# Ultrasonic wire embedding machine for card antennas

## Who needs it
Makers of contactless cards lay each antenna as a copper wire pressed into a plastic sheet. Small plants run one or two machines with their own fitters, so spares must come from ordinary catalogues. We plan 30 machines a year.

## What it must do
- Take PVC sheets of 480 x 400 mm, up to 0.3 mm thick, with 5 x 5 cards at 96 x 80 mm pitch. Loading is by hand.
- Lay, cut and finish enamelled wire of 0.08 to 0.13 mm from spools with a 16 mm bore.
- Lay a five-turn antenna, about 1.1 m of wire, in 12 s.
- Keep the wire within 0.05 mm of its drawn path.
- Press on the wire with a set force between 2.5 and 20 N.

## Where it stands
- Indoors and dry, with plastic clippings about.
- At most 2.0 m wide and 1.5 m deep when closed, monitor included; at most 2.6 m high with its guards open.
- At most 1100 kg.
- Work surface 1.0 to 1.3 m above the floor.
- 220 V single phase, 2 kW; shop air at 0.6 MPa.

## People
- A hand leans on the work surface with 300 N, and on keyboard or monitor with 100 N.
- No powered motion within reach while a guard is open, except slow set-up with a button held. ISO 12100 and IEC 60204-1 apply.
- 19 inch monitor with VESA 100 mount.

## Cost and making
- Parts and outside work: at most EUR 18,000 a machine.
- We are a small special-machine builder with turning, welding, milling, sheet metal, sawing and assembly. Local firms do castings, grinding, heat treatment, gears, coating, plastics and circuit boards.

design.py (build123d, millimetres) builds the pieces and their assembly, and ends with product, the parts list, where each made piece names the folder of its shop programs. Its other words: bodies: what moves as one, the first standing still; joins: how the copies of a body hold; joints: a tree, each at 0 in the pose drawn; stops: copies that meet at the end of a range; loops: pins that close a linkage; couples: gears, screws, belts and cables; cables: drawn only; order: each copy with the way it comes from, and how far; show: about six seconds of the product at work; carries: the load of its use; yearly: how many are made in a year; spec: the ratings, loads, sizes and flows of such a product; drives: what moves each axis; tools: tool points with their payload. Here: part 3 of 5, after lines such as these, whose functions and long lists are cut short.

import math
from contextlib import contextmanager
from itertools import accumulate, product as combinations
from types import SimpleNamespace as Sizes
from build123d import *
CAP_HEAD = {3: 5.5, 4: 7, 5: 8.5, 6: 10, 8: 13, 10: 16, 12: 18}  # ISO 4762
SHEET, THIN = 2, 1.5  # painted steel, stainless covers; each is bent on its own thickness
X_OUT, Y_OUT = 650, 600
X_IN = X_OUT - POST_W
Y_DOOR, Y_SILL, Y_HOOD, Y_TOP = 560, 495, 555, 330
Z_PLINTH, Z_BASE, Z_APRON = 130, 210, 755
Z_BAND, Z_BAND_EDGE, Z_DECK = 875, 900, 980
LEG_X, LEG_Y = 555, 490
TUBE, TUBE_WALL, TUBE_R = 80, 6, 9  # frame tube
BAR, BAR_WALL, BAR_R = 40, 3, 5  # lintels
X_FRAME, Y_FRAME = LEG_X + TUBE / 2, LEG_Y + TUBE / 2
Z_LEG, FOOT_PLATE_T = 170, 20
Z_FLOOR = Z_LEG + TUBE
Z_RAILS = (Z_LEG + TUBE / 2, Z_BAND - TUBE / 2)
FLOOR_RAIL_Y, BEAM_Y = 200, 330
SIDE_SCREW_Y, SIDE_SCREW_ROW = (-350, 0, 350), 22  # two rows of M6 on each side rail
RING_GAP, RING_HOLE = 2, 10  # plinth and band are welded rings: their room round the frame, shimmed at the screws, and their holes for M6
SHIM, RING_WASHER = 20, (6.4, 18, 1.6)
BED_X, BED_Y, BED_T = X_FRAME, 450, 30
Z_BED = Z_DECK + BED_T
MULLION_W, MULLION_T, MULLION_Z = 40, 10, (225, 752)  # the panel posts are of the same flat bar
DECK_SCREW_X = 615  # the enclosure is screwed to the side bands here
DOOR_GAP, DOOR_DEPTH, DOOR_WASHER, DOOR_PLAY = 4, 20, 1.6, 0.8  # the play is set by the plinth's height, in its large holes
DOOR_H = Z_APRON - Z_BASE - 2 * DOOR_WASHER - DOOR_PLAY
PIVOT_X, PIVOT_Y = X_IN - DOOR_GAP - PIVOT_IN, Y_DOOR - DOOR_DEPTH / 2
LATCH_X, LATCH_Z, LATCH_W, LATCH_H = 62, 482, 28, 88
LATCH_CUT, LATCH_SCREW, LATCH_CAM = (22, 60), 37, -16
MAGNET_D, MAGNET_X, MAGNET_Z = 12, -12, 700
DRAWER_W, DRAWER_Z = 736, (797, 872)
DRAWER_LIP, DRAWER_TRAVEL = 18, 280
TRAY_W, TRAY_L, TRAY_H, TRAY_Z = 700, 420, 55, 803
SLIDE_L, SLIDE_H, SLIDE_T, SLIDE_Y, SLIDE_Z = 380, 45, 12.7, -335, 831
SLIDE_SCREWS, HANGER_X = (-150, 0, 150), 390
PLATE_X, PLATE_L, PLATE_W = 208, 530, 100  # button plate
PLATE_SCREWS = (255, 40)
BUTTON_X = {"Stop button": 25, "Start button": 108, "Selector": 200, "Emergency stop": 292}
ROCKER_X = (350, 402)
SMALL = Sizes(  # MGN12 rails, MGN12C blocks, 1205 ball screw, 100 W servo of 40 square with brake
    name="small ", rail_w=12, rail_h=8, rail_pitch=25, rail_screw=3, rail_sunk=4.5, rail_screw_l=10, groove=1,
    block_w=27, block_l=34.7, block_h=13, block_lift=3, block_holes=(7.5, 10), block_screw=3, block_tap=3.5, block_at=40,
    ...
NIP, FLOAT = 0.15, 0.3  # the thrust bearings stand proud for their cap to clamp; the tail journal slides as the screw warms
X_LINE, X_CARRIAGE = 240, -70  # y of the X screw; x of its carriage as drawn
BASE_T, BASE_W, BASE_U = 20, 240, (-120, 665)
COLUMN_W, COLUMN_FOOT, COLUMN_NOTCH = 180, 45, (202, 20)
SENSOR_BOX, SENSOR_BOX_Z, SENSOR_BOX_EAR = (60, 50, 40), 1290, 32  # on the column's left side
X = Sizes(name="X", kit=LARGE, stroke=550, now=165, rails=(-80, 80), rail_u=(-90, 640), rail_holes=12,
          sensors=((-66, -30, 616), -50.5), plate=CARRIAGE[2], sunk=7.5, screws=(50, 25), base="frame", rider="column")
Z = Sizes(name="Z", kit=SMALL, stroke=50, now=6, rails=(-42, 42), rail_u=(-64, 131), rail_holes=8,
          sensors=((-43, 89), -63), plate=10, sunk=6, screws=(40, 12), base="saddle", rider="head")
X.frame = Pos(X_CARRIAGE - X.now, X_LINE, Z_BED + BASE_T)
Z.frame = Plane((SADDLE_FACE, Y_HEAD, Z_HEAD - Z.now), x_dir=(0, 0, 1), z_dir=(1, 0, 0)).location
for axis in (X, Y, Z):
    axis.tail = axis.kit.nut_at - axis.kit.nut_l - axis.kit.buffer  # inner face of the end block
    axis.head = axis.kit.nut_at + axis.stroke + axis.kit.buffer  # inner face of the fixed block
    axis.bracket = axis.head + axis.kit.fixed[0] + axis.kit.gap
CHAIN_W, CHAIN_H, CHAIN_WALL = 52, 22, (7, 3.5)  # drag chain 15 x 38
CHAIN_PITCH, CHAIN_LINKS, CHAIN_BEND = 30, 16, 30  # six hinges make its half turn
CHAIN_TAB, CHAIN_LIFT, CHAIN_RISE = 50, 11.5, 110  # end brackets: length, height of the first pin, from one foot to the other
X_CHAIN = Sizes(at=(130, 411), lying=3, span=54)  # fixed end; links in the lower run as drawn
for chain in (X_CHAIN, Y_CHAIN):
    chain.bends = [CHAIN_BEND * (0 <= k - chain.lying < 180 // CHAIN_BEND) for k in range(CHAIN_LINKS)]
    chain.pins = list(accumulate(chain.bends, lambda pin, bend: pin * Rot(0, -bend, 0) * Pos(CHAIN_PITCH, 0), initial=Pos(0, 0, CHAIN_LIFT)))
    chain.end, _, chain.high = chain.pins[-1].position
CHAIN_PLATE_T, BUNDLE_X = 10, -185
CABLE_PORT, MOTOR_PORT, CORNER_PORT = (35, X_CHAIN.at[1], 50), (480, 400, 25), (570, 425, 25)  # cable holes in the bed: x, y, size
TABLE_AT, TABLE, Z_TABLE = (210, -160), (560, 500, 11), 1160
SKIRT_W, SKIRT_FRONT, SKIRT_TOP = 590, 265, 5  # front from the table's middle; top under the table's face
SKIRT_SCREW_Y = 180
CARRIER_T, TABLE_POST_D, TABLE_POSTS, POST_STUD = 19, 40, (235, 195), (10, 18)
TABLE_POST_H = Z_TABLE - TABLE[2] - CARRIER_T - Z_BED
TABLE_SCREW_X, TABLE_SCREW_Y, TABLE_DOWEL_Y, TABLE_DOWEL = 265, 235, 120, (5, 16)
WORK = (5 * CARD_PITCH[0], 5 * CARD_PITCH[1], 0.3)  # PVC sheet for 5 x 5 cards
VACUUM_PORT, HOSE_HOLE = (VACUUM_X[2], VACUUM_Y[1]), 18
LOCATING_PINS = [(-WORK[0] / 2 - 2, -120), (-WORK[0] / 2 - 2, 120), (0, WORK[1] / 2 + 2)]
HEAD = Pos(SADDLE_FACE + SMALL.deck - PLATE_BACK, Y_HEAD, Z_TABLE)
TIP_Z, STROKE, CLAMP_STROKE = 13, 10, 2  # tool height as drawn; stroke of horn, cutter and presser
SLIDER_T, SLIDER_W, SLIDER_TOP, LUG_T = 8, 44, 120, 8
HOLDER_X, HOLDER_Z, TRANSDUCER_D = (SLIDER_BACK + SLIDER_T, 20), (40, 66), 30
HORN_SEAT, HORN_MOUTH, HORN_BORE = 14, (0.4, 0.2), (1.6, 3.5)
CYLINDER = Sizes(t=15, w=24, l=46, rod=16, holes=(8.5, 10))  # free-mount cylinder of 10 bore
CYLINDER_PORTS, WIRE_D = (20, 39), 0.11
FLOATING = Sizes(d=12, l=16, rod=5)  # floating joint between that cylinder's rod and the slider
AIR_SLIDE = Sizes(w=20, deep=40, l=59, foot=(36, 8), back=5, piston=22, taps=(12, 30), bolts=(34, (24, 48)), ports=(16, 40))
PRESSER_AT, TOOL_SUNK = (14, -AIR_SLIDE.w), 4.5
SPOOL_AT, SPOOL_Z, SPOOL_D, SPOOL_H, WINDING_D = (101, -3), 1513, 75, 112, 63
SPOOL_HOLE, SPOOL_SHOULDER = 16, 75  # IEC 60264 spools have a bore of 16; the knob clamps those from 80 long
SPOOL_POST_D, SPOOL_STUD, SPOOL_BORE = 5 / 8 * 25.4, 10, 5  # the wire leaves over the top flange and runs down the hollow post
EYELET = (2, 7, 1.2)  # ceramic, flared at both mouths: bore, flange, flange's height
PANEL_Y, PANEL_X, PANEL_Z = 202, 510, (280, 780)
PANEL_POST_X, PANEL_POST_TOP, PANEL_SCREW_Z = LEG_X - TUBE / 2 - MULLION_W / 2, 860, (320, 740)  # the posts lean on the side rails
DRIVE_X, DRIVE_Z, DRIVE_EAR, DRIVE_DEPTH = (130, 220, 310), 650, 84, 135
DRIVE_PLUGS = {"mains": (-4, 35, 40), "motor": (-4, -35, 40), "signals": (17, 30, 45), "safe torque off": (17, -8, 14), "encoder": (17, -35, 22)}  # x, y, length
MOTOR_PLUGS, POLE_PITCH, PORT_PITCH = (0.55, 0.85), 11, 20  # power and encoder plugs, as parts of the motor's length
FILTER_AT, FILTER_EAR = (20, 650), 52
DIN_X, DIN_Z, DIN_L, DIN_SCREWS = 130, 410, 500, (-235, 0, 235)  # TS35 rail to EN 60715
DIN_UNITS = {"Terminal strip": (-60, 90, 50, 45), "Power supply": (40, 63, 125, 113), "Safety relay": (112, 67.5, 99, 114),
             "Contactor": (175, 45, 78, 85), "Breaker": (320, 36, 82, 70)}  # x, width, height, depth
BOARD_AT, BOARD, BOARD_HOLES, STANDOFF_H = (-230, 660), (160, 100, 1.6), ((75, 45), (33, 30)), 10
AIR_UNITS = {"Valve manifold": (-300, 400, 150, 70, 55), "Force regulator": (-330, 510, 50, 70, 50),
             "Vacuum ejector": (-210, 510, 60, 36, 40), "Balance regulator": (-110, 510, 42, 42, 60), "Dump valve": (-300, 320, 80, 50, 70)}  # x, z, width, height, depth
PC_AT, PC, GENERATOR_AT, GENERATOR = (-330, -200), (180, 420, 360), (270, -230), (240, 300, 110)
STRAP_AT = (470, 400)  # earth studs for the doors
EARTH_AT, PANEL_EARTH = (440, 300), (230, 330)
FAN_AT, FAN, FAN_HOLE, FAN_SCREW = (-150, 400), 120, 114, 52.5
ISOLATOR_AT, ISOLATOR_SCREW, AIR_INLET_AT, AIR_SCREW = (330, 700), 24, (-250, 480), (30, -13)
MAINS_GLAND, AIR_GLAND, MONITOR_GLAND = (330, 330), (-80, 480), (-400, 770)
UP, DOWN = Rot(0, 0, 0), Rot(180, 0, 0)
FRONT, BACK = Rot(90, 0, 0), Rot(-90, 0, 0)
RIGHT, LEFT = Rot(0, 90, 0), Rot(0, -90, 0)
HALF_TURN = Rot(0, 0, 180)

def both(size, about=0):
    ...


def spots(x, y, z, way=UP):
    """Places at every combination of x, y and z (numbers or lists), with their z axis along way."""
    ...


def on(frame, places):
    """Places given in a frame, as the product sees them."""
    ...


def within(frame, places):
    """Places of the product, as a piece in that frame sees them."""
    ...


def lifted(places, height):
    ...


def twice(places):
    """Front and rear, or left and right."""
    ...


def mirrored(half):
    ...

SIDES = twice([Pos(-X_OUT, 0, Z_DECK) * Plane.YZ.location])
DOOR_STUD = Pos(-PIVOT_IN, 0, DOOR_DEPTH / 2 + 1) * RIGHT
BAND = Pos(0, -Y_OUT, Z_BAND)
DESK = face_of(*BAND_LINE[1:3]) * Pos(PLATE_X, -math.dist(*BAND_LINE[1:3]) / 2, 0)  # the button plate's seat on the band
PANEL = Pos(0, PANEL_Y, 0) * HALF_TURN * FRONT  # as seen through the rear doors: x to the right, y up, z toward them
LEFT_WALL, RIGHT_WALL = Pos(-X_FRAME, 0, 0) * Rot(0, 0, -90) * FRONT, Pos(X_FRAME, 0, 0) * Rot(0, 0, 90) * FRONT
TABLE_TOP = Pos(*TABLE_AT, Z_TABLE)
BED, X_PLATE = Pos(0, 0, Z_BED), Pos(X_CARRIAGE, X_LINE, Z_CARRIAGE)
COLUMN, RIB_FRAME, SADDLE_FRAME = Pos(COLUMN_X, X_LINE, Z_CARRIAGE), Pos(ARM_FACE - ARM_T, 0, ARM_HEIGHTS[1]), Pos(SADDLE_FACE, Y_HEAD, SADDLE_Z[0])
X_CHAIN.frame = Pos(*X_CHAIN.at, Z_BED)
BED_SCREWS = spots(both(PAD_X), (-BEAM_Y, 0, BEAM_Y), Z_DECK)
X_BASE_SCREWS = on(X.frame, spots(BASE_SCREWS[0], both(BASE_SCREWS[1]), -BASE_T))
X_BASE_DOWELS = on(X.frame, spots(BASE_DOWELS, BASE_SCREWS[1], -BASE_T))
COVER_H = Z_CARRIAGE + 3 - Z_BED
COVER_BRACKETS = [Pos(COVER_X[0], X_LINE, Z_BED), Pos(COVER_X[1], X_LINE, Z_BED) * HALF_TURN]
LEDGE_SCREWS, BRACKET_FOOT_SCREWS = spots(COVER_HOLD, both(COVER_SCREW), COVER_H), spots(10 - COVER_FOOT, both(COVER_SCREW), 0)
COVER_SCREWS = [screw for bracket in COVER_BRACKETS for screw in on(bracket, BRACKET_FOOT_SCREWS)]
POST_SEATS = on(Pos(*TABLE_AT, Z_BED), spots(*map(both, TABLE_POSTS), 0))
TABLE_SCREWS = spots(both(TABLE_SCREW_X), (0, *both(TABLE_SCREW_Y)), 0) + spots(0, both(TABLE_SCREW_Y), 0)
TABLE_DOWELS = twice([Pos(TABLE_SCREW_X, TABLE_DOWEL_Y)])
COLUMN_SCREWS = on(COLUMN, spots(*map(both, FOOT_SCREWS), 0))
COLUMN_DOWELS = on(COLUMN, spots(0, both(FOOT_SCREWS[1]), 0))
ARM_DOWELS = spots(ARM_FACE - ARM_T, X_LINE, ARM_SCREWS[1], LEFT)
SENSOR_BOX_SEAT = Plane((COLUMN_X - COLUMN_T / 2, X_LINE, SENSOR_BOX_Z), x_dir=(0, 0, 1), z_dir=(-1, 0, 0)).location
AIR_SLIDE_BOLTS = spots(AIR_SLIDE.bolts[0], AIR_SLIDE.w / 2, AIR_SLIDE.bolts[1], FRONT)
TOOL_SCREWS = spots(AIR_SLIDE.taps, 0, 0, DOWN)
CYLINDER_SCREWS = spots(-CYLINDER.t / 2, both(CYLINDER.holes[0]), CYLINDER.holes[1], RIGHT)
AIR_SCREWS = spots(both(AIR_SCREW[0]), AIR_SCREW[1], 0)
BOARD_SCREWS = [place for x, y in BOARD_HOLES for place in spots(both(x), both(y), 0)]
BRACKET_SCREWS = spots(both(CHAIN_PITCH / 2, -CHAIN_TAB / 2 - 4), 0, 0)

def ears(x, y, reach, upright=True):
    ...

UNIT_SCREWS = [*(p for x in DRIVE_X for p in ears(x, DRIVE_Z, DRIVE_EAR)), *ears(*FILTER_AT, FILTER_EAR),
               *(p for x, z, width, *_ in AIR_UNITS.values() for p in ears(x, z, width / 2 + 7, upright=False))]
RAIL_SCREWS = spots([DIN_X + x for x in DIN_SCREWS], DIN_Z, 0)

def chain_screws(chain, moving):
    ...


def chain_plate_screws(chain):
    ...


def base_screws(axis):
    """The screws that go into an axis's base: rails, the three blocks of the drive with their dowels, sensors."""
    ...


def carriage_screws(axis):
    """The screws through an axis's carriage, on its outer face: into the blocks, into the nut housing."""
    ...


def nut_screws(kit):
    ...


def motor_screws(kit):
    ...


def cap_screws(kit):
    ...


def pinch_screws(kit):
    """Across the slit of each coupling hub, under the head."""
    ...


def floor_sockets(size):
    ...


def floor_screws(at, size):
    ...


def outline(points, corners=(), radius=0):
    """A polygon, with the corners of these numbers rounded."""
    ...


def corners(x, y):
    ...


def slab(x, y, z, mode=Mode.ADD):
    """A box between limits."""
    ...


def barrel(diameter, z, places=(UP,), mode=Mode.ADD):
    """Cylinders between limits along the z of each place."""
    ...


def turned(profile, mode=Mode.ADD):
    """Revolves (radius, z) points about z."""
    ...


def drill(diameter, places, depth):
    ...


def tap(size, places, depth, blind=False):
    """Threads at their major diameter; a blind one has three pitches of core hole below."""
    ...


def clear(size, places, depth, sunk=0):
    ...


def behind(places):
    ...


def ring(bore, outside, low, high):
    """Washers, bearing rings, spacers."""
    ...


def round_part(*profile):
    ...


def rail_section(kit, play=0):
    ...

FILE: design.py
def guide_block(kit):
    with BuildPart() as block:
        slab(both(kit.block_l / 3), both(kit.block_w / 2), (kit.block_lift, kit.block_h))
        slab(both(kit.block_l / 2), both(kit.block_w / 2 - 0.5), (kit.block_lift, kit.block_h - 0.5))  # end caps and seals
        extrude(Plane.YZ * rail_section(kit, 0.02), amount=kit.block_l, both=True, mode=Mode.SUBTRACT)
        tap(kit.block_screw, spots(*map(both, kit.block_holes), kit.block_h), kit.block_tap)
    return block.part


def screw_ends(axis):
    """From the carriage's first place: the tail's tip and its circlip, the journal's shoulder, the fixed block's far face."""
    kit = axis.kit
    clip, face = axis.tail - kit.end[0] + 3, axis.head + kit.fixed[0]
    return clip - 3, clip, face - 2 * kit.bearing[2], face


def ball_screw(axis):
    kit = axis.kit
    tip, clip, shoulder, face = screw_ends(axis)
    tail, journal, end = kit.tail_bearing[0] / 2, kit.bearing[0] / 2, axis.bracket - 0.55 * kit.coupling[1]
    return round_part((0, tip), (tail - 0.5, tip), (tail, tip + 0.5), (tail, clip - 1.1), (kit.tail_clip[0] / 2, clip - 1.1), (kit.tail_clip[0] / 2, clip), (tail, clip),
                      (tail, clip + kit.tail_bearing[2] + FLOAT), (kit.screw_d / 2, clip + kit.tail_bearing[2] + FLOAT), (kit.screw_d / 2, shoulder), (journal, shoulder),
                      (journal, face + kit.locknut[1] + 1), (kit.shaft_end / 2, face + kit.locknut[1] + 1), (kit.shaft_end / 2, end), (0, end))


def ball_nut(kit):
    outside, flats, thick = kit.flange
    with BuildPart() as part:
        barrel(outside, (-thick, 0))
        slab(both(flats / 2), both(outside), (-thick, 0), Mode.INTERSECT)
        barrel(kit.nut_d, (-kit.nut_l, 0))
        drill(kit.screw_d + 0.06, [UP], kit.nut_l)
        clear(kit.nut_screw, nut_screws(kit), thick)
    return part.part


def race(bearing):
    """Where a bearing's inner ring ends."""
    return bearing[0] + 0.32 * (bearing[1] - bearing[0])


def inner_ring(bearing):
    return ring(bearing[0], race(bearing), 0, bearing[2])


def outer_ring(bearing):
    return ring(race(bearing) + 0.06, bearing[1], 0, bearing[2])


def locknut(kit):
    bore, neck, (outside, length) = kit.bearing[0] / 2, race(kit.bearing) / 2 - 0.3, kit.locknut
    return round_part((bore, 0), (neck, 0), (neck, kit.cap[1] + 1), (outside / 2, kit.cap[1] + 1), (outside / 2, length), (bore, length))


def circlip(kit):
    with BuildPart() as clip:
        add(ring(*kit.tail_clip, 0, 1))
        slab(both(1), (0, kit.tail_clip[1]), (0, 1), Mode.SUBTRACT)
    return clip.part


def coupling(kit):
    """Two clamping hubs, and between them a spacer with a disc pack at each end."""
    outside, length, small, large = kit.coupling[0] / 2, kit.coupling[1], kit.shaft_end / 2, kit.motor_shaft[0] / 2
    size, places = kit.pinch[0], pinch_screws(kit)
    with BuildPart() as part:
        turned([(small, -length), (outside, -length), (outside, -0.62 * length), (outside - 2, -0.62 * length), (outside - 2, -0.38 * length), (outside, -0.38 * length),
                (outside, 0), (large, 0), (large, -0.52 * length), (small, -0.52 * length)])
        for z in ((-length, -0.62 * length), (-0.38 * length, 0)):
            slab((0, outside), both(0.5), z, Mode.SUBTRACT)
        clear(size, lifted(places, outside), outside + size)
        drill(CAP_HEAD[size] + 0.4, lifted(places, outside), outside)
        tap(size, places, 2 * outside)
    return part.part


def servo_case(kit):
    """From its flange: stator, then brake if it has one, then encoder; the plugs look to +y."""
    (side, length), reach = kit.motor, kit.motor_circle / math.sqrt(8) - CAP_HEAD[kit.motor_screw] / 2 - 0.5
    with BuildPart() as case:
        extrude(outline(corners(both(side / 2), both(side / 2)), range(4), 3), amount=length)
        for x, y in combinations((-1, 1), repeat=2):
            slab((x * reach, x * side), (y * reach, y * side), (6, length), Mode.SUBTRACT)
        barrel(kit.pilot - 0.02, (-2.5, 0))
        for at in MOTOR_PLUGS:
            slab(both(9), (side / 2, side / 2 + 14), both(10, at * length))
        barrel(0.5 * side + 0.06, (10, 0.6 * length), mode=Mode.SUBTRACT)
        barrel(kit.motor_shaft[0] + 0.06, (-3, 10), mode=Mode.SUBTRACT)
        clear(kit.motor_screw, lifted(motor_screws(kit), 6), 6)
    return case.part


def servo_rotor(kit):
    (side, length), (shaft, out) = kit.motor, kit.motor_shaft
    return round_part((0, -out), (shaft / 2, -out), (shaft / 2, 10.05), (side / 4, 10.05), (side / 4, 0.6 * length - 0.05), (0, 0.6 * length - 0.05))


def sensor():
    with BuildPart() as part:
        slab(both(13.5), both(6), (0, 9))
        clear(3, [Pos(0, 0, 9)], 9, 3)
    return part.part


def sensor_box():
    length, width, depth = SENSOR_BOX
    with BuildPart() as part:
        extrude(outline(corners(both(length / 2), both(width / 2)), range(4), 4), amount=depth)
        slab(both(8), both(SENSOR_BOX_EAR + 6), (0, 3))
        barrel(12, (0, 12), spots(both(length / 4), width / 2, depth / 2, BACK))  # sockets
        clear(4, lifted(ears(0, 0, SENSOR_BOX_EAR), 3), 3)
    return part.part


def chain_cheeks(pin, reach, outer):
    """From a pin to x = reach: outer cheeks have the holes, inner cheeks the pins."""
    side, radius = CHAIN_W / 2, CHAIN_H / 2
    joint_face = side - CHAIN_WALL[0] / 2
    for hand in (-1, 1):
        y = (hand * (joint_face + 0.1), hand * side) if outer else (hand * (side - CHAIN_WALL[0]), hand * (joint_face - 0.1))
        barrel(CHAIN_H, y, [Pos(pin[0], 0, pin[1]) * BACK])
        slab((pin[0], reach), y, both(radius, pin[1]))
        barrel(6 + 0.2 * outer, (hand * (joint_face - 0.1), hand * side), [Pos(pin[0], 0, pin[1]) * BACK], Mode.SUBTRACT if outer else Mode.ADD)


def chain_link():
    middle = (CHAIN_H / 2 + 0.3, CHAIN_PITCH - CHAIN_H / 2 - 0.3)
    with BuildPart() as link:
        slab(middle, both(CHAIN_W / 2), both(CHAIN_H / 2))
        slab(both(7, CHAIN_PITCH / 2), both(CHAIN_W / 2 - CHAIN_WALL[0] - 0.2), both(CHAIN_H / 2))
        slab((0, CHAIN_PITCH), both(CHAIN_W / 2 - CHAIN_WALL[0]), both(CHAIN_H / 2 - CHAIN_WALL[1]), Mode.SUBTRACT)
        chain_cheeks((0, 0), middle[0], True)
        chain_cheeks((CHAIN_PITCH, 0), middle[1], False)
    return link.part


def chain_bracket(height, outer):
    """Its foot lies on z = 0, and its pin stands over the origin."""
    neck = -CHAIN_H / 2 - 0.3
    with BuildPart() as bracket:
        slab((-CHAIN_TAB, neck), both(CHAIN_W / 2), (0, height + CHAIN_H / 2))
        slab((-CHAIN_TAB, -9), both(CHAIN_W / 2 - CHAIN_WALL[0] - 0.2), (0, 2))
        slab((-CHAIN_TAB, 0), both(CHAIN_W / 2 - CHAIN_WALL[0]), (2, 2 * CHAIN_H), Mode.SUBTRACT)
        chain_cheeks((0, height), neck, outer)
        clear(4, lifted(BRACKET_SCREWS, 2), 2)
    return bracket.part


# ---------------------------------------------------------------- bought parts of the head
def cylinder_body():
    with BuildPart() as body:
        slab(both(CYLINDER.t / 2), both(CYLINDER.w / 2), (0, CYLINDER.l))
        barrel(7, (0, 9), spots(CYLINDER.t / 2, 0, CYLINDER_PORTS, RIGHT))  # push-in ports
        slab(both(2), (0, CYLINDER.w / 2 + 3), (CYLINDER.l - 24, CYLINDER.l))  # end switch
        barrel(10.06, (16, 22 + STROKE), mode=Mode.SUBTRACT)
        barrel(4.06, (0, 16), mode=Mode.SUBTRACT)
        clear(3, lifted(CYLINDER_SCREWS, CYLINDER.t), CYLINDER.t)
    return body.part


def cylinder_rod():
    return round_part((0, -CYLINDER.rod), (2, -CYLINDER.rod), (2, 16 + STROKE), (5, 16 + STROKE), (5, 22 + STROKE), (0, 22 + STROKE))


def floating_joint():
    outside, socket = FLOATING.d / 2, FLOATING.l - FLOATING.rod - 1
    return round_part((0, -LUG_T), (2, -LUG_T), (2, 0), (outside, 0), (outside, FLOATING.l - 6), (4, FLOATING.l - 5), (4, FLOATING.l), (2, FLOATING.l), (2, socket), (0, socket))


def air_slide_rail(play=0):
    return Plane((AIR_SLIDE.back, 0, AIR_SLIDE.foot[1]), x_dir=(0, -1, 0), z_dir=(0, 0, 1)) * rail_section(SMALL, play)


def air_slide_body():
    (_, foot), piston = AIR_SLIDE.foot, [Pos(AIR_SLIDE.piston, 0)]
    with BuildPart() as body:
        slab((AIR_SLIDE.back + 1, AIR_SLIDE.deep), both(AIR_SLIDE.w / 2), (foot + 0.5, AIR_SLIDE.l))
        barrel(7, (0, 9), spots(AIR_SLIDE.deep, 0, AIR_SLIDE.ports, RIGHT))  # push-in ports with throttles
        slab((AIR_SLIDE.deep, AIR_SLIDE.deep + 3), both(2, 7), (AIR_SLIDE.l - 24, AIR_SLIDE.l))  # end switch
        extrude(air_slide_rail(0.02), amount=AIR_SLIDE.l, dir=(0, 0, 1), mode=Mode.SUBTRACT)
        barrel(10.06, (24, 30 + STROKE), piston, Mode.SUBTRACT)
        barrel(4.06, (0, 24), piston, Mode.SUBTRACT)
        clear(4, lifted(AIR_SLIDE_BOLTS, AIR_SLIDE.w), AIR_SLIDE.w)
    return body.part


def air_slide_table():
    """An angle, with the guide's rail on its back and the piston on its foot."""
    (reach, foot), side, piston = AIR_SLIDE.foot, both(AIR_SLIDE.w / 2 - 0.5), [Pos(AIR_SLIDE.piston, 0)]
    with BuildPart() as table:
        slab((0, reach), side, (0, foot))
        slab((0, AIR_SLIDE.back), side, (0, AIR_SLIDE.l))
        extrude(air_slide_rail(), amount=AIR_SLIDE.l - foot, dir=(0, 0, 1))
        barrel(4, (foot, 24 + STROKE), piston)
        barrel(10, (24 + STROKE, 30 + STROKE), piston)
        tap(4, TOOL_SCREWS, foot - 0.5)
    return table.part


def pin_cylinder():
    return round_part((1.53, -9), (5, -9), (5, 0), (6.5, 0), (6.5, 14), (4, 14), (4, 22), (0, 22), (0, 9), (3.03, 9), (3.03, 7 - CLAMP_STROKE - 2), (1.53, 7 - CLAMP_STROKE - 2))


def pin_rod():
    return round_part((0, -18.5), (1.5, -18.5), (1.5, 5), (3, 5), (3, 9), (0, 9))


def transducer():
    """The holder grips it at the node; a funnel leads the wire into its bore."""
    (low, high), nose, r = HOLDER_Z, TIP_Z + HORN_SEAT, TRANSDUCER_D / 2 - 0.01
    with BuildPart() as part:
        turned([(1, nose + 10), (2.5, nose + 10), (2.5, nose), (7, nose), (12, nose + 6), (12, low), (r, low), (r, high), (17, high), (17, high + 3),
                (14, high + 3), (14, high + 48), (6, high + 62), (4, high + 62), (1, high + 57)])
        barrel(8, (12, 24), spots(0, 0, high + 38, RIGHT))  # coaxial socket
    return part.part


def wire_drag():
    return round_part((0, -6), (2, -6), (2, 0), (4, 0), (4, 10), (8, 10), (8, 11.7), (2, 11.7), (2, 12.3), (8, 12.3), (8, 14), (4, 14), (4, 24), (6.5, 24), (6.5, 31), (0, 31))


def wire_sensor():
    return round_part((0, -18), (2.5, -18), (2.5, 6), (0, 6))


def spool():
    bore, hub = SPOOL_HOLE / 2, 20
    return round_part((bore, 0), (SPOOL_D / 2, 0), (SPOOL_D / 2, 3), (hub, 3), (hub, SPOOL_H - 6), (SPOOL_D / 2, SPOOL_H - 6), (SPOOL_D / 2, SPOOL_H), (bore, SPOOL_H))


def eyelet():
    (bore, flange, height), shank = EYELET, SPOOL_BORE / 2 - 0.02
    with BuildPart() as part:
        revolve(Plane.XZ * outline([(bore / 2, -4), (shank, -4), (shank, 0), (flange / 2, 0), (flange / 2, height), (bore / 2, height)], (0, 5), 1.4), Axis.Z)
    return part.part


def work_sheet():
    with BuildPart() as part:
        slab(both(WORK[0] / 2), both(WORK[1] / 2), (0, WORK[2]))
    return part.part


# ---------------------------------------------------------------- bought electrics, each on z = 0
def servo_drive():
    with BuildPart() as part:
        slab(both(27), both(75), (0, DRIVE_DEPTH))
        slab(both(12), both(DRIVE_EAR + 7), (0, 3))
        for x in (-22, -15):
            slab(both(2, x), both(75), (8, DRIVE_DEPTH), Mode.SUBTRACT)  # heat sink
        for x, y, length in DRIVE_PLUGS.values():
            slab(both(6, x), both(length / 2, y), (DRIVE_DEPTH, DRIVE_DEPTH + 15))
        clear(4, lifted(ears(0, 0, DRIVE_EAR), 3), 3)
    return part.part


def mains_filter():
    with BuildPart() as part:
        slab(both(28), both(42), (0, 40))
        slab(both(12), both(FILTER_EAR + 7), (0, 3))
        clear(4, lifted(ears(0, 0, FILTER_EAR), 3), 3)
    return part.part


def din_rail():
    with BuildPart() as part:
        extrude(Plane.YZ * outline(mirrored([(13.5, 0), (13.5, 6.5), (17.5, 6.5), (17.5, 7.5), (12.5, 7.5), (12.5, 1)])), amount=DIN_L / 2, both=True)
        clear(4, spots(DIN_SCREWS, 0, 1), 1)
    return part.part


def din_unit(name):
    """Clips on the rail's lips; its terminals lie on the two shoulders."""
    _, width, height, depth = DIN_UNITS[name]
    with BuildPart() as part:
        extrude(Plane.YZ * outline(mirrored([(17.5, 7.5), (17.5, 6.45), (16.9, 6.45), (17.5, 4), (19, 4), (19, 7.5), (height / 2, 7.5), (height / 2, 0.7 * depth),
                                              (height / 2 - 14, 0.7 * depth), (height / 2 - 14, depth)])), amount=width / 2, both=True)
        poles = int(width // POLE_PITCH)
        drill(9, spots([POLE_PITCH * (k - (poles - 1) / 2) for k in range(poles)], both(height / 2 - 7), 0.7 * depth), 8)
    return part.part


def air_unit(name):
    _, _, width, height, depth = AIR_UNITS[name]
    with BuildPart() as part:
        slab(both(width / 2), both(height / 2), (0, depth))
        slab(both(width / 2 + 14), both(10), (0, 3))
        ports = int(width // PORT_PITCH)
        barrel(10, (0, 10), spots([PORT_PITCH * (k - (ports - 1) / 2) for k in range(ports)], both(PORT_PITCH / 2) if ports > 4 else 0, depth))
        clear(4, lifted(ears(0, 0, width / 2 + 7, upright=False), 3), 3)
    return part.part


def floor_unit(size):
    """A case on two mounting rails."""
    with BuildPart() as part:
        slab(both(size[0] / 2), both(size[1] / 2), (0, size[2]))
        slab(both(size[0] / 2 + 20), both(size[1] / 2 - 15), (0, 3))
        for z in range(20, min(size[2] - 15, 150), 12):
            slab(both(size[0] / 2 - 25), (-size[1] / 2, 2 - size[1] / 2), both(2, z), Mode.SUBTRACT)  # vents
        barrel(18, (0, 10), floor_sockets(size))
        clear(5, lifted(within(Pos(0, 0, Z_FLOOR + SHEET), floor_screws((0, 0), size)), 3), 3)
    return part.part


def fan():
    with BuildPart() as part:
        extrude(outline(corners(both(FAN / 2), both(FAN / 2)), range(4), 6), amount=-25)
        drill(FAN_HOLE, [UP], 25)
        barrel(44, (-25, -2))
        for angle in range(0, 180, 60):
            extrude(Pos(0, 0, -25) * Rot(0, 0, angle) * outline(corners(both(FAN_HOLE / 2 + 1), both(3))), amount=4)
        tap(4, spots(both(FAN_SCREW), both(FAN_SCREW), 0), 25)
    return part.part


def fan_guard():
    with BuildPart() as part:
        extrude(outline(corners(both(FAN / 2 + 2), both(FAN / 2 + 2)), range(4), 6), amount=6)
        for y in range(-40, 41, 10):
            slab(both(44), both(3, y), (0, 6), Mode.SUBTRACT)
        clear(4, spots(both(FAN_SCREW), both(FAN_SCREW), 6), 6)
    return part.part


def isolator():
    with BuildPart() as part:
        slab(both(24), both(30), (-60, 0))
        tap(4, ears(0, 0, ISOLATOR_SCREW), 12)
    return part.part


def isolator_knob():
    with BuildPart() as part:
        extrude(outline(corners(both(32), both(32)), range(4), 5), amount=6)
        barrel(36, (6, 18))
        slab(both(18), both(5), (18, 34))
        barrel(8, (-SHEET, 0))
        clear(4, lifted(ears(0, 0, ISOLATOR_SCREW), 6), 6)
    return part.part


def filter_regulator():
    with BuildPart() as part:
        slab(both(20), both(20), (0, 42))
        slab(both(AIR_SCREW[0] + 7), both(18), (0, 3))
        barrel(34, (20, 100), [Pos(0, 0, 23) * FRONT])  # bowl
        barrel(28, (20, 60), [Pos(0, 0, 23) * BACK])  # knob
        barrel(16, both(34), [Pos(0, 0, 26) * RIGHT])  # G1/4 inlet with shut-off valve, and outlet
        clear(4, lifted(AIR_SCREWS, 3), 3)
    return part.part


# ---------------------------------------------------------------- putting it together
# Each copy is entered once: where it stands, what it moves with, and from where it comes in.
# Screws and cylinder rods on the moving links are set with medium thread lock.
PLACES, BODIES, ORDER = {}, {"frame": []}, []
JOINS, JOINTS, STOPS, LOOPS, COUPLES, DRIVES = [], [], [], [], [], []
BENCHES = [ORDER]
ABOVE, BELOW, NEAR, FAR, EAST, WEST = (0, 0, 1), (0, 0, -1), (0, -1, 0), (0, 1, 0), (1, 0, 0), (-1, 0, 0)


def point(frame, *at):
    return [round(v, 4) + 0 for v in (frame * Pos(*at)).position]


def way(frame, along=ABOVE):
    return [round(v, 6) + 0 for v in (frame * Pos(*along)).position - frame.position]


def enter(name, places, body):
    known = PLACES.setdefault(name, [])
    copies = [f"{name}-{len(known) + k + 1}" for k in range(len(places))]
    known.extend(places)
    BODIES.setdefault(body, []).extend(copies)
    return copies


def join(kind, copies, *hosts):
    JOINS.extend([copy, host, kind] for copy in ([copies] if isinstance(copies, str) else copies) for host in hosts)


def step(copies, start=ABOVE, travel=100, then=()):
    """then: the further moves, if the first leaves it inside the machine."""
    moves = [[round(travel * v, 4) for v in start], *map(list, then)]
    BENCHES[-1].append({"put": copies, **({"path": moves} if then else {"from": list(start), "travel": travel})})


def put(name, places, start=None, travel=100, body="frame", then=(), **joined):
    """Puts one copy or a list of them in, each from its own z unless a way is given; joined: kind=what holds them."""
    several = isinstance(places, list)
    copies, steps = enter(name, places if several else [places], body), {}
    for copy, place in zip(copies, places if several else [places]):
        steps.setdefault(tuple(start or way(place)), []).append(copy)
    for start, some in steps.items():
        step(some, start, travel, then)
    for kind, hosts in joined.items():
        join(kind, copies, *([hosts] if isinstance(hosts, str) else hosts))
    return copies if several else copies[0]


def put_unit(parts, start, travel=100, then=()):
    """The parts of one bought unit, each as (name, place, body)."""
    copies = [enter(name, [place], body)[0] for name, place, body in parts]
    step(copies, start, travel, then)
    return copies


def screws(kind, size, length, places, grip=0, body="frame", then=()):
    """Screws whose heads bear grip above the places."""
    return put(f"{kind} screw M{size}x{length}", lifted(places, grip), travel=length + 15, body=body, then=then)


def clinch(size, places, sheet, body="frame"):
    """Nuts behind the sheet whose face the places lie on."""
    put(f"Clinch nut M{size}", behind(lifted(places, -SHEET)), travel=8, body=body, press=sheet)


def studs(places, sheet, body="frame"):
    """Flush studs that stand out of the face which the places lie on."""
    for place in places:
        put("Clinch stud", place * Pos(0, 0, -SHEET), way(place, BELOW), 20, body, press=sheet)


@contextmanager
def aside(name, start=ABOVE, travel=100, then=()):
    """What is put inside is built on a bench, and then goes in as one."""
    BENCHES.append([])
    yield
    ORDER.append({"group": name, "steps": BENCHES.pop()})
    step([f"@{name}"], start, travel, then)


def joint(name, kind, carrier, body, frame, along, reach=None, **more):
    JOINTS.append({"name": name, "type": kind, "on": carrier, "moves": body, "at": point(frame, 0, 0, 0), "axis": way(frame, along), **({"range": list(reach)} if reach else {}), **more})


def stop(name, at, *between):
    STOPS.append({"joint": name, "at": at, "between": list(between)})


def weld_frame():
    """MIG fillets on the tubes, stitch welds on the sheet; coated as one."""
    def trestle(turn, name):
        with aside(name, way(turn, WEST), 300):
            leg = put("Leg", turn * Pos(-LEG_X, -LEG_Y, Z_LEG), ABOVE)
            rails = put("Side rail", on(turn, spots(-LEG_X, 0, Z_RAILS, Rot(0, 0, -90))), way(turn, FAR), weld=leg)
            legs = [leg, put("Leg", turn * Pos(-LEG_X, LEG_Y, Z_LEG), way(turn, FAR), weld=rails)]
            for leg, y in zip(legs, both(LEG_Y)):
                put("Foot plate", turn * Pos(-LEG_X, y, Z_LEG), BELOW, weld=leg)
        return legs, rails

    left_legs, left_rails = trestle(UP, "left trestle")
    edge_rails = [put("Long rail", Pos(0, y, Z_RAILS[0]), EAST, weld=leg) for y, leg in zip(both(LEG_Y), left_legs)]
    lintels = [put("Lintel", turn * Pos(0, BAR / 2 - Y_FRAME, Z_APRON), EAST, weld=leg) for turn, leg in zip((UP, HALF_TURN), left_legs)]
    floor_rails = put("Long rail", spots(0, both(FLOOR_RAIL_Y), Z_RAILS[0]), EAST, weld=left_rails[0])
    right_legs, right_rails = trestle(HALF_TURN, "right trestle")
    for leg, *members in zip(right_legs[::-1], edge_rails, lintels):
        join("weld", members, leg)
    join("weld", floor_rails, right_rails[0])
    floor = put("Floor", Pos(0, 0, Z_FLOOR), EAST, 1300, weld=[left_rails[0], right_rails[0]])
    clinch(5, floor_screws(PC_AT, PC) + floor_screws(GENERATOR_AT, GENERATOR), floor)
    posts = put("Panel post", spots(both(PANEL_POST_X), PANEL_Y - SHEET - MULLION_T, Z_FLOOR + SHEET), ABOVE, 700, weld=floor)
    for post, rails in zip(posts, (left_rails, right_rails)):
        join("weld", post, rails[1])
    beams = put("Beam", spots(0, (-BEAM_Y, 0, BEAM_Y), Z_BAND + TUBE / 2), weld=[left_rails[1], right_rails[1]])
    for place, beam in zip(BED_SCREWS, beams * 2):
        put("Bed pad", place, weld=beam)
    aprons = []
    for turn, name, legs, rail, lintel in zip((UP, HALF_TURN), ("Front apron", "Rear apron"), zip(left_legs, right_legs[::-1]), edge_rails, lintels):
        put("Mullion", turn * Pos(0, -Y_FRAME - MULLION_T, MULLION_Z[0]), way(turn, NEAR), weld=[rail, lintel])
        covers = [put("Corner post", place, way(turn, (x, -1, 0)), weld=leg)
                  for x, place, leg in zip((-1, 1), corner_places(turn, (Z_BASE + Z_BAND) / 2), legs if turn is UP else legs[::-1])]
        with aside(name.lower(), way(turn, NEAR)):
            apron = put(name, turn * Pos(0, -Y_DOOR, Z_APRON))
            put("Pivot nut", on(turn, spots(both(PIVOT_X), -PIVOT_Y, Z_APRON + SHEET)), travel=8, weld=apron)
        join("weld", apron, lintel, *covers)


def corner_places(turn, z):
    return [turn * Pos(-X_OUT, -Y_OUT, z) * Rot(0, 180, 0), turn * Pos(X_OUT, -Y_OUT, z)]


def side_screws(z):
    return [wall * place for wall in (LEFT_WALL, RIGHT_WALL) for place in spots(SIDE_SCREW_Y, z, 0)]


def screw_ring(z):
    """Plinth or band is set true to the corner posts, and shimmed at each screw."""
    put("Shim", side_screws(z), ABOVE if z < Z_FLOOR else BELOW, 40)
    put("Large washer", lifted(side_screws(z), RING_GAP + SHEET), travel=20)
    screws("Button", 6, 16, side_screws(z), RING_GAP + SHEET + RING_WASHER[2])


def fit_plinth_and_feet():
    with aside("plinth", BELOW, 300):
        ends = []
        for turn, wall in ((UP, RIGHT_WALL), (HALF_TURN, LEFT_WALL)):
            left, right = corner_places(turn, (Z_PLINTH + Z_BASE) / 2)
            ends.append(put("Plinth corner", left, ABOVE, weld=ends[-1:]))
            ends.append(put("Front plinth", turn * Pos(0, -Y_DOOR, Z_BASE), weld=ends[-1]))
            put("Pivot nut", on(turn, spots(both(PIVOT_X), -PIVOT_Y, Z_BASE - SHEET, DOWN)), travel=8, weld=ends[-1])
            ends.append(put("Plinth corner", right, ABOVE, weld=ends[-1]))
            ends.append(put("Side plinth", wall * Pos(0, Z_BASE, RING_GAP), ABOVE, weld=ends[-1]))
        join("weld", ends[-1], ends[0])
    screw_ring(Z_RAILS[0] - SIDE_SCREW_ROW)
    for k, place in enumerate(spots(both(LEG_X), both(LEG_Y), 0)):
        with aside(f"foot {k + 1}", BELOW, 120):
            put("Foot", place)
            put("Foot nut", place * Pos(0, 0, Z_LEG - FOOT_PLATE_T) * DOWN, ABOVE)


def fit_earth(place, sheet, body="frame"):
    put("Earth stud", place, way(place, BELOW), 30, body, press=sheet)
    put("Earth washer", place * Pos(0, 0, SHEET), travel=30, body=body)
    put("Earth nut", place * Pos(0, 0, SHEET + 0.7), travel=30, body=body)


def fit_electrics():
    with aside("mounting panel", FAR, 10, [(1200, 0, 0)]):
        panel = put("Mounting panel", PANEL)
        clinch(4, on(PANEL, UNIT_SCREWS + RAIL_SCREWS), panel)
        put("Standoff", on(PANEL * Pos(*BOARD_AT, -SHEET), BOARD_SCREWS), NEAR, 20, press=panel)
        put("Breakout board", PANEL * Pos(*BOARD_AT, STANDOFF_H - SHEET))
        screws("Button", 3, 6, on(PANEL * Pos(*BOARD_AT, STANDOFF_H - SHEET), BOARD_SCREWS), BOARD[2])
        put("Servo drive", on(PANEL, spots(DRIVE_X[:2], DRIVE_Z, 0)))
        put("Z servo drive", PANEL * Pos(DRIVE_X[2], DRIVE_Z))
        put("Mains filter", PANEL * Pos(FILTER_AT))
        for name, (x, z, *_) in AIR_UNITS.items():
            put(name, PANEL * Pos(x, z))
        screws("Button", 4, 8, on(PANEL, UNIT_SCREWS), 3)
        rail = put("DIN rail", PANEL * Pos(DIN_X, DIN_Z))
        screws("Button", 4, 6, on(PANEL, RAIL_SCREWS), 1)
        for name, (x, *_) in DIN_UNITS.items():
            put(name, PANEL * Pos(x, DIN_Z), snap=rail)
    screws("Button", 6, 12, on(PANEL, spots(both(PANEL_POST_X), PANEL_SCREW_Z, 0)), then=[(0, 30, 0), (0, 0, -40), (0, 700, 0)])
    for name, at, size, start in (("PC", PC_AT, PC, WEST), ("Generator", GENERATOR_AT, GENERATOR, EAST)):
        put(name, Pos(*at, Z_FLOOR + SHEET), start, 600)
        screws("Button", 5, 8, floor_screws(at, size), 3)
    for place in (Pos(*EARTH_AT, Z_FLOOR), *spots(*map(both, STRAP_AT), Z_FLOOR)):
        fit_earth(place, "Floor-1")

def fit_drawer():
    runners = []
    for side, name, turn in ((-1, "Left hanger", Plane((0, 0, 0), x_dir=FAR, z_dir=EAST)), (1, "Right hanger", Plane((0, 0, 0), x_dir=FAR, z_dir=WEST))):
        web = Pos(side * (TRAY_W / 2 + SLIDE_T), 0, Z_BAND)
        slide = web * Pos(0, SLIDE_Y, SLIDE_Z - Z_BAND) * turn.location
        with aside(name.lower(), BELOW, 2, [(0, 100, 0), (0, 0, -150), (side * 500, 0, 0)]):
            put(name, web)
            channel, runner = put_unit([("Slide channel", slide, "frame"), ("Slide runner", slide, "drawer")], way(slide), 30)
            screws("Button", 4, 6, on(slide, spots(SLIDE_SCREWS, 0, 0, DOWN)), SHEET)
        screws("Button", 6, 12, spots(side * HANGER_X, (-BEAM_Y, 0), Z_BAND, DOWN), SHEET, then=[(0, 0, -120), (side * 400, 0, 0)])
        runners += on(slide, spots(SLIDE_SCREWS, 0, SLIDE_T))
    front = Pos(0, -Y_DOOR, sum(DRAWER_Z) / 2) * BACK
    with aside("drawer", NEAR, 500):
        tray = put("Drawer tray", Pos(0, SHEET - Y_DOOR, TRAY_Z), body="drawer")
        face = put("Drawer front", front, NEAR, body="drawer", weld=tray)
        put("Drawer pull", front * DOWN, body="drawer", snap=face)
    screws("Button", 4, 8, runners, SHEET, "drawer", [(0, -45, 0), (0, 0, 300)])
    put("Keyboard", Pos(-70, -440, TRAY_Z + SHEET), body="drawer", rests=tray)
    put("Mouse", Pos(230, -440, TRAY_Z + SHEET), body="drawer", rests=tray)
    joint("drawer", "slide", "frame", "drawer", Pos(0, SLIDE_Y, SLIDE_Z), NEAR, (0, DRAWER_TRAVEL))
    stop("drawer", 0, channel, runner)
    stop("drawer", DRAWER_TRAVEL, channel, runner)


def fit_doors():
    """Each swings on two shoulder screws until it meets its corner post."""
    corner = Vector(X_IN + 2 * SHEET - PIVOT_X, Y_OUT - 2 * SHEET - PIVOT_Y)
    opens = round(math.degrees(math.atan2(corner.X, corner.Y) + math.acos((DOOR_DEPTH / 2 + 2 * SHEET) / corner.length)), 1)
    for end, (turn, where) in enumerate(((UP, "front"), (HALF_TURN, "rear"))):
        put("Door magnet", turn * Pos(MAGNET_X, -Y_FRAME - MULLION_T, MAGNET_Z) * FRONT, travel=30)
        for k, (side, hand) in enumerate(((-1, "left"), (1, "right"))):
            body, pivot = f"{where} {hand} door", turn * Pos(side * PIVOT_X, -PIVOT_Y, Z_BASE)
            place = turn * Plane((side * PIVOT_X, -Y_DOOR, Z_BASE + DOOR_WASHER + DOOR_H / 2), x_dir=(-side, 0, 0), z_dir=FAR).location
            put("Door washer", pivot, travel=20)
            latch, more = place * Pos(PIVOT_X - LATCH_X, LATCH_Z - Z_BASE - DOOR_WASHER - DOOR_H / 2), {"after": {f"{where} latch": 90}} if side > 0 else {}
            with aside(body, way(turn, NEAR)):
                door = put("Latch door" if side > 0 else "Door", place, body=body)
                fit_earth(place * DOOR_STUD, door, body)
                if side > 0:
                    case = put("Latch", latch, way(turn, NEAR), body=body)
                    screws("Button", 4, 6, on(latch, ears(0, 0, LATCH_SCREW)), SHEET, body)
            if side > 0:
                cam = put("Latch cam", latch * Pos(0, LATCH_CAM), travel=130, body=f"{where} latch", then=[way(turn, (700, 0, 0))])
                joint(f"{where} latch", "hinge", body, f"{where} latch", latch * Pos(0, LATCH_CAM), BELOW, (0, 90), holds_by=[cam, case])
                stop(f"{where} latch", 0, cam, case)
                stop(f"{where} latch", 90, cam, case)
            put("Door washer", pivot * Pos(0, 0, Z_APRON - Z_BASE - DOOR_WASHER), way(turn, NEAR))
            for end_of_door in (pivot, pivot * Pos(0, 0, Z_APRON - Z_BASE) * DOWN):
                put("Pivot screw", end_of_door * Pos(0, 0, 8 + DOOR_WASHER), travel=150, then=[way(turn, move) for move in ((-side * 70, 0, 0), (0, 150, 0), (side * 300, 0, 0))])
            joint(body, "hinge", "frame", body, pivot, (0, 0, side), (0, opens), **more)
            stop(body, 0, door, f"Mullion-{end + 1}")
            stop(body, opens, door, f"Corner post-{2 * end + k + 1}")


def fit_band():
    desk = BAND * DESK * Pos(0, 0, THIN)
    with aside("band", travel=200):
        ends = [put("Side band", SIDES[0], WEST)]
        bands = [put("Front band", BAND, EAST, weld=ends), put("Rear band", HALF_TURN * BAND, EAST, weld=ends)]
        ends.append(put("Side band", SIDES[1], EAST, weld=bands))
        clinch(4, on(BAND * DESK, spots(*map(both, PLATE_SCREWS), 0)), bands[0])
        for side, band in zip(SIDES, ends):
            clinch(6, on(side, spots(SIDE_SCREW_Y, 0, X_OUT - DECK_SCREW_X, BACK)), band)
    screw_ring(Z_RAILS[1] + SIDE_SCREW_ROW)
    with aside("button plate", way(desk)):
        plate = put("Button plate", BAND * DESK)
        for name, x in BUTTON_X.items():
            put(name, desk * Pos(x - PLATE_X, 0))
            put("Button nut", desk * Pos(x - PLATE_X, 0, -THIN) * DOWN)
        put("Rocker switch", on(desk, spots([x - PLATE_X for x in ROCKER_X], 0, 0, Rot(0, 0, 90))), snap=plate)
    screws("Button", 4, 8, on(desk, spots(*map(both, PLATE_SCREWS), 0)))


def fit_side_panels():
    def fit_gland(place):
        put("Gland", place * Pos(0, 0, SHEET), travel=30)
        put("Gland nut", place * DOWN, travel=30)

    with aside("left panel", WEST):
        put("Left panel", LEFT_WALL)
        fit_gland(LEFT_WALL * Pos(-MONITOR_GLAND[0], MONITOR_GLAND[1]))
        put("Fan", LEFT_WALL * Pos(FAN_AT), EAST)
        put("Fan guard", LEFT_WALL * Pos(*FAN_AT, SHEET))
        screws("Button", 4, 16, on(LEFT_WALL * Pos(FAN_AT), spots(both(FAN_SCREW), both(FAN_SCREW), 0)), SHEET + 6)
    with aside("right panel", EAST):
        clinch(4, on(RIGHT_WALL * Pos(*AIR_INLET_AT, SHEET), AIR_SCREWS), put("Right panel", RIGHT_WALL))
        fit_earth(RIGHT_WALL * Pos(*PANEL_EARTH, SHEET) * DOWN, "Right panel-1")
        for at in (MAINS_GLAND, AIR_GLAND):
            fit_gland(RIGHT_WALL * Pos(at))
        put("Isolator", RIGHT_WALL * Pos(ISOLATOR_AT), WEST)
        put("Isolator knob", RIGHT_WALL * Pos(*ISOLATOR_AT, SHEET))
        screws("Button", 4, 16, on(RIGHT_WALL, ears(*ISOLATOR_AT, ISOLATOR_SCREW)), SHEET + 6)
        put("Filter regulator", RIGHT_WALL * Pos(*AIR_INLET_AT, SHEET))
        screws("Button", 4, 8, on(RIGHT_WALL * Pos(AIR_INLET_AT), AIR_SCREWS), SHEET + 3)
    screws("Button", 6, 12, side_screws((Z_RAILS[0] + SIDE_SCREW_ROW, Z_RAILS[1] - SIDE_SCREW_ROW)), SHEET)


def fit_axis(axis, plate, newtons, speed):
    """Rails, ball screw, bearings, servo and sensors on the axis's base, ready for its carriage."""
    kit, base, rider, rotor = axis.kit, axis.base, axis.rider, f"{axis.name} rotor"
    part, holes = (lambda name: (kit.name + name).capitalize()), base_screws(axis)
    on_base = lambda u: axis.frame * Pos(u, 0, 0)
    on_screw = lambda u: axis.frame * Pos(u, 0, kit.screw_h) * RIGHT
    out, ahead, astern = way(axis.frame), way(axis.frame, EAST), way(axis.frame, WEST)
    tip, clip, shoulder, face = screw_ends(axis)

    put(f"{axis.name} rail", on(axis.frame, spots(sum(axis.rail_u) / 2, axis.rails, -kit.groove)), travel=40, body=base)
    screws("Cap", kit.rail_screw, kit.rail_screw_l, holes.rails, kit.rail_h - kit.rail_sunk, base)
    for u in both(kit.block_at, axis.now)[::-1]:
        put(part("guide block"), on(axis.frame, spots(u, axis.rails, -kit.groove)), astern, u - axis.rail_u[0] + kit.block_l, rider)
    put("Proximity sensor", holes.sensors, travel=30, body=base)
    screws("Cap", 3, 12, holes.sensors, 6, base)
    put("Dowel {}x{}".format(*kit.dowel), lifted(holes.dowels, -kit.dowel[1] / 2), travel=20, body=base, press=plate)

    with aside(f"{axis.name} screw", out):
        flange = on_screw(axis.now + kit.nut_at)
        screw, ball = put_unit([(f"{axis.name} ball screw", on_screw(0), rotor), (f"{axis.name} ball nut", flange, rider)], out)
        put(part("nut housing"), axis.frame * Pos(axis.now + kit.nut_at - kit.flange[2], 0, kit.screw_h), astern, axis.now - tip + 10, rider)
        screws("Cap", kit.nut_screw, 16 if kit is SMALL else 20, on(flange, nut_screws(kit)), body=rider)
        with aside(f"{axis.name} fixed end", ahead, 150):
            block = put(part("fixed block"), on_base(axis.head), body=base)
            far = put(part("buffer"), on_screw(axis.head) * DOWN, body=base, glue=block)
        for u in (shoulder, shoulder + kit.bearing[2]):
            inner, outer = put_unit([(part("thrust bearing inner"), on_screw(u), rotor), (part("thrust bearing outer"), on_screw(u), base)], ahead)
        put(part("bearing cap"), on_screw(face), body=base)
        screws("Cap", kit.cap_screw, 10 if kit is SMALL else 14, on(on_screw(face), cap_screws(kit)), kit.cap[1], base)
        put(part("locknut"), on_screw(face), body=rotor)
        with aside(f"{axis.name} tail end", astern):
            block = put(part("end block"), on_base(axis.tail), body=base)
            near = put(part("buffer"), on_screw(axis.tail), body=base, glue=block)
        inner, outer = put_unit([(part("tail bearing inner"), on_screw(clip), rotor), (part("tail bearing outer"), on_screw(clip), base)], astern)
        join("press", outer, block)
        put(part("circlip"), on_screw(clip - 1), astern, 20, rotor, snap=screw)
        pinched = on_screw(axis.bracket) * Rot(0, 0, 90)
        hub = put(part("coupling"), pinched, body=rotor, clamp=screw)
    screws("Cap", kit.bolt, kit.bolt_l, holes.blocks, kit.top - kit.bolt - 0.5, base)
    put(part("motor bracket"), on_base(axis.bracket), body=base)
    screws("Cap", kit.bolt, kit.bolt_l, holes.bracket, kit.top - kit.bolt - 0.5, base)
    motor = on_screw(axis.bracket + kit.bracket[0]) * (HALF_TURN if axis is Z else UP)
    case, shaft = put_unit([(part("servo case"), motor, base), (part("servo rotor"), motor, rotor)], ahead, 60)
    join("clamp", hub, shaft)
    screws("Cap", *kit.pinch, on(pinched, pinch_screws(kit)), body=rotor)
    screws("Cap", kit.motor_screw, 16, on(motor, motor_screws(kit)), 6, base)
    put(part("riser"), on(axis.frame, spots(axis.now, axis.rails, kit.deck)), body=rider)

    reach = (-axis.now, axis.stroke - axis.now)
    joint(axis.name, "slide", base, rider, on_base(axis.now), EAST, reach)
    joint(rotor, "hinge", base, rotor, on_screw(axis.head), ABOVE)
    stop(axis.name, reach[0], ball, near)
    stop(axis.name, reach[1], ball, far)
    COUPLES.append({"follows": rotor, "drive": axis.name, "ratio": -360 / kit.lead, "between": [screw, ball], "unit": True})
    DRIVES.append({"joint": axis.name, "by": [case, shaft], "rated": newtons, "peak": 3 * newtons, "speed": speed, "brake": axis is Z})


def screw_carriage(axis):
    kit, (blocks, housing) = axis.kit, carriage_screws(axis)
    screws("Cap", kit.block_screw, axis.screws[0], blocks, -axis.sunk, axis.rider)
    screws("Cap", kit.bolt, axis.screws[1], housing, -kit.bolt - 1.5, axis.rider)


def fit_chain(axis, chain):
    plate = chain_plate_screws(chain)
    middle = Location((plate[0].position + plate[1].position) / 2, (0, 0, 0 if chain is X_CHAIN else 90))
    put(f"{axis.name} chain plate", middle, body=axis.rider)
    screws("Cap", 5, 20, plate, CHAIN_PLATE_T, axis.rider)
    bodies = [axis.base, *(f"{axis.name} link {k + 1}" for k in range(CHAIN_LINKS))]
    chain.links = [(body, chain.frame * pin * Rot(0, -bend, 0)) for body, pin, bend in zip(bodies[1:], chain.pins, chain.bends)]
    with aside(f"{axis.name} drag chain", FAR if chain is X_CHAIN else WEST):
        put("Fixed chain bracket", chain.frame, body=axis.base)
        for body, place in chain.links:  # its cheeks are sprung open over the pins
            BENCHES[-1].append({"put": enter("Chain link", [place], body), "in_place": "opened"})
        put("Moving chain bracket", chain.frame * Pos(chain.end, 0, CHAIN_RISE), way(chain.frame, WEST), CHAIN_PITCH, axis.rider)
    screws("Button", 4, 10, chain_screws(chain, False), 2, axis.base)
    screws("Button", 4, 10, chain_screws(chain, True), 2, axis.rider)
    # A link bends one way only, and abuts at both ends of that: the lower run lies flat, and the bend rolls along it.
    for carrier, (body, place), bend in zip(bodies, chain.links, chain.bends):
        joint(body, "hinge", carrier, body, place, NEAR, (-bend - 0.5, CHAIN_BEND - bend + 0.5), limp=True)
    LOOPS.append({"between": [bodies[-1], axis.rider], "at": point(chain.frame * chain.pins[-1], 0, 0, 0), "axis": way(chain.frame, NEAR)})


def fit_bed():
    bed = put("Bed", BED, travel=200)  # shimmed on its pads
    put("Large bush", BED * Pos(*CABLE_PORT[:2]), travel=40, press=bed)
    put("Bush", on(BED, [Pos(*MOTOR_PORT[:2]), *spots(both(CORNER_PORT[0]), both(CORNER_PORT[1]), 0)]), travel=40, press=bed)
    screws("Cap", 12, 40, BED_SCREWS, BED_T - 13)
    base = put("X base", X.frame)
    put("Dowel 6x24", lifted(X_BASE_DOWELS, -12), travel=40, press=bed)
    screws("Cap", 8, 25, X_BASE_SCREWS, BASE_T - 9)
    fit_axis(X, base, 720, 400)
    carriage = put("X carriage", X_PLATE, body="column")
    screw_carriage(X)
    put("Dowel 6x24", lifted(COLUMN_DOWELS, -12), body="column", press=carriage)
    for k, place in enumerate(COVER_BRACKETS):
        with aside(f"cover bracket {k + 1}"):
            put("Clinch nut M4", behind(on(place, lifted(LEDGE_SCREWS, -THIN))), travel=8, press=put("Cover bracket", place))
    screws("Button", 4, 8, COVER_SCREWS, THIN)
    put("X cover", Pos(0, X_LINE, Z_BED + COVER_H), travel=150)
    screws("Button", 4, 6, [screw for place in COVER_BRACKETS for screw in on(place, LEDGE_SCREWS)], THIN)
    fit_chain(X, X_CHAIN)
    column = put("Column", COLUMN, body="column")
    screws("Cap", 8, 60, COLUMN_SCREWS, COLUMN_FOOT, "column")
    put("Dowel 6x24", lifted(behind(ARM_DOWELS), -12), travel=30, body="column", press=column)
    put("Sensor box", SENSOR_BOX_SEAT, travel=50, body="column")
    screws("Button", 4, 10, on(SENSOR_BOX_SEAT, ears(0, 0, SENSOR_BOX_EAR)), 3, "column")


def fit_table():
    carrier = TABLE_TOP * Pos(0, 0, -TABLE[2])
    put("Table post", POST_SEATS, travel=40)
    plate = put("Table carrier", carrier)
    screws("Cap", 8, 25, lifted(POST_SEATS, TABLE_POST_H), CARRIER_T - 9)
    put("Dowel {}x{}".format(*TABLE_DOWEL), lifted(on(carrier, TABLE_DOWELS), -TABLE_DOWEL[1] / 2), travel=20, press=plate)
    with aside("table"):
        table = put("Table", TABLE_TOP)
        put("Air fitting", carrier * Pos(VACUUM_PORT) * DOWN, travel=20)
    screws("Cap", 5, 14, on(TABLE_TOP, TABLE_SCREWS), -5.5)
    put("Locating pin", on(TABLE_TOP, [Pos(*at, -TABLE[2]) for at in LOCATING_PINS]), travel=20, press=table)
    put("Skirt", TABLE_TOP, travel=200)
    screws("Button", 4, 8, on(carrier, twice(spots(SKIRT_W / 2, both(SKIRT_SCREW_Y), -CARRIER_T / 2, RIGHT))))
    put("Work sheet", TABLE_TOP, travel=10, rests=table)


def air_drive(name, place, body, case, rod, rated=33, peak=39):
    """An upright stroke. 10 bore: 33 N up and 39 N down at 0.5 MPa."""
    joint(name, "slide", "head", body, place, BELOW, (0, STROKE))
    stop(name, 0, case, rod)
    stop(name, STROKE, case, rod)
    DRIVES.append({"joint": name, "by": [case, rod], "rated": rated, "peak": peak, "speed": 100, "brake": False})


def fit_air_slide(name, place, body, holder):
    """The slide with its tool holder. Blade and presser stand 30 and 34 from the piston, which asks 1.2 and 1.3 N m of the guide."""
    air_drive(name, place, body, *put_unit([("Air slide body", place, "head"), ("Air slide table", place, body)], ABOVE))
    tool_holder = put(holder, HEAD, BELOW, 20, body)
    screws("Cap", 4, 10, on(place, TOOL_SCREWS), LUG_T - TOOL_SUNK, body)
    return tool_holder
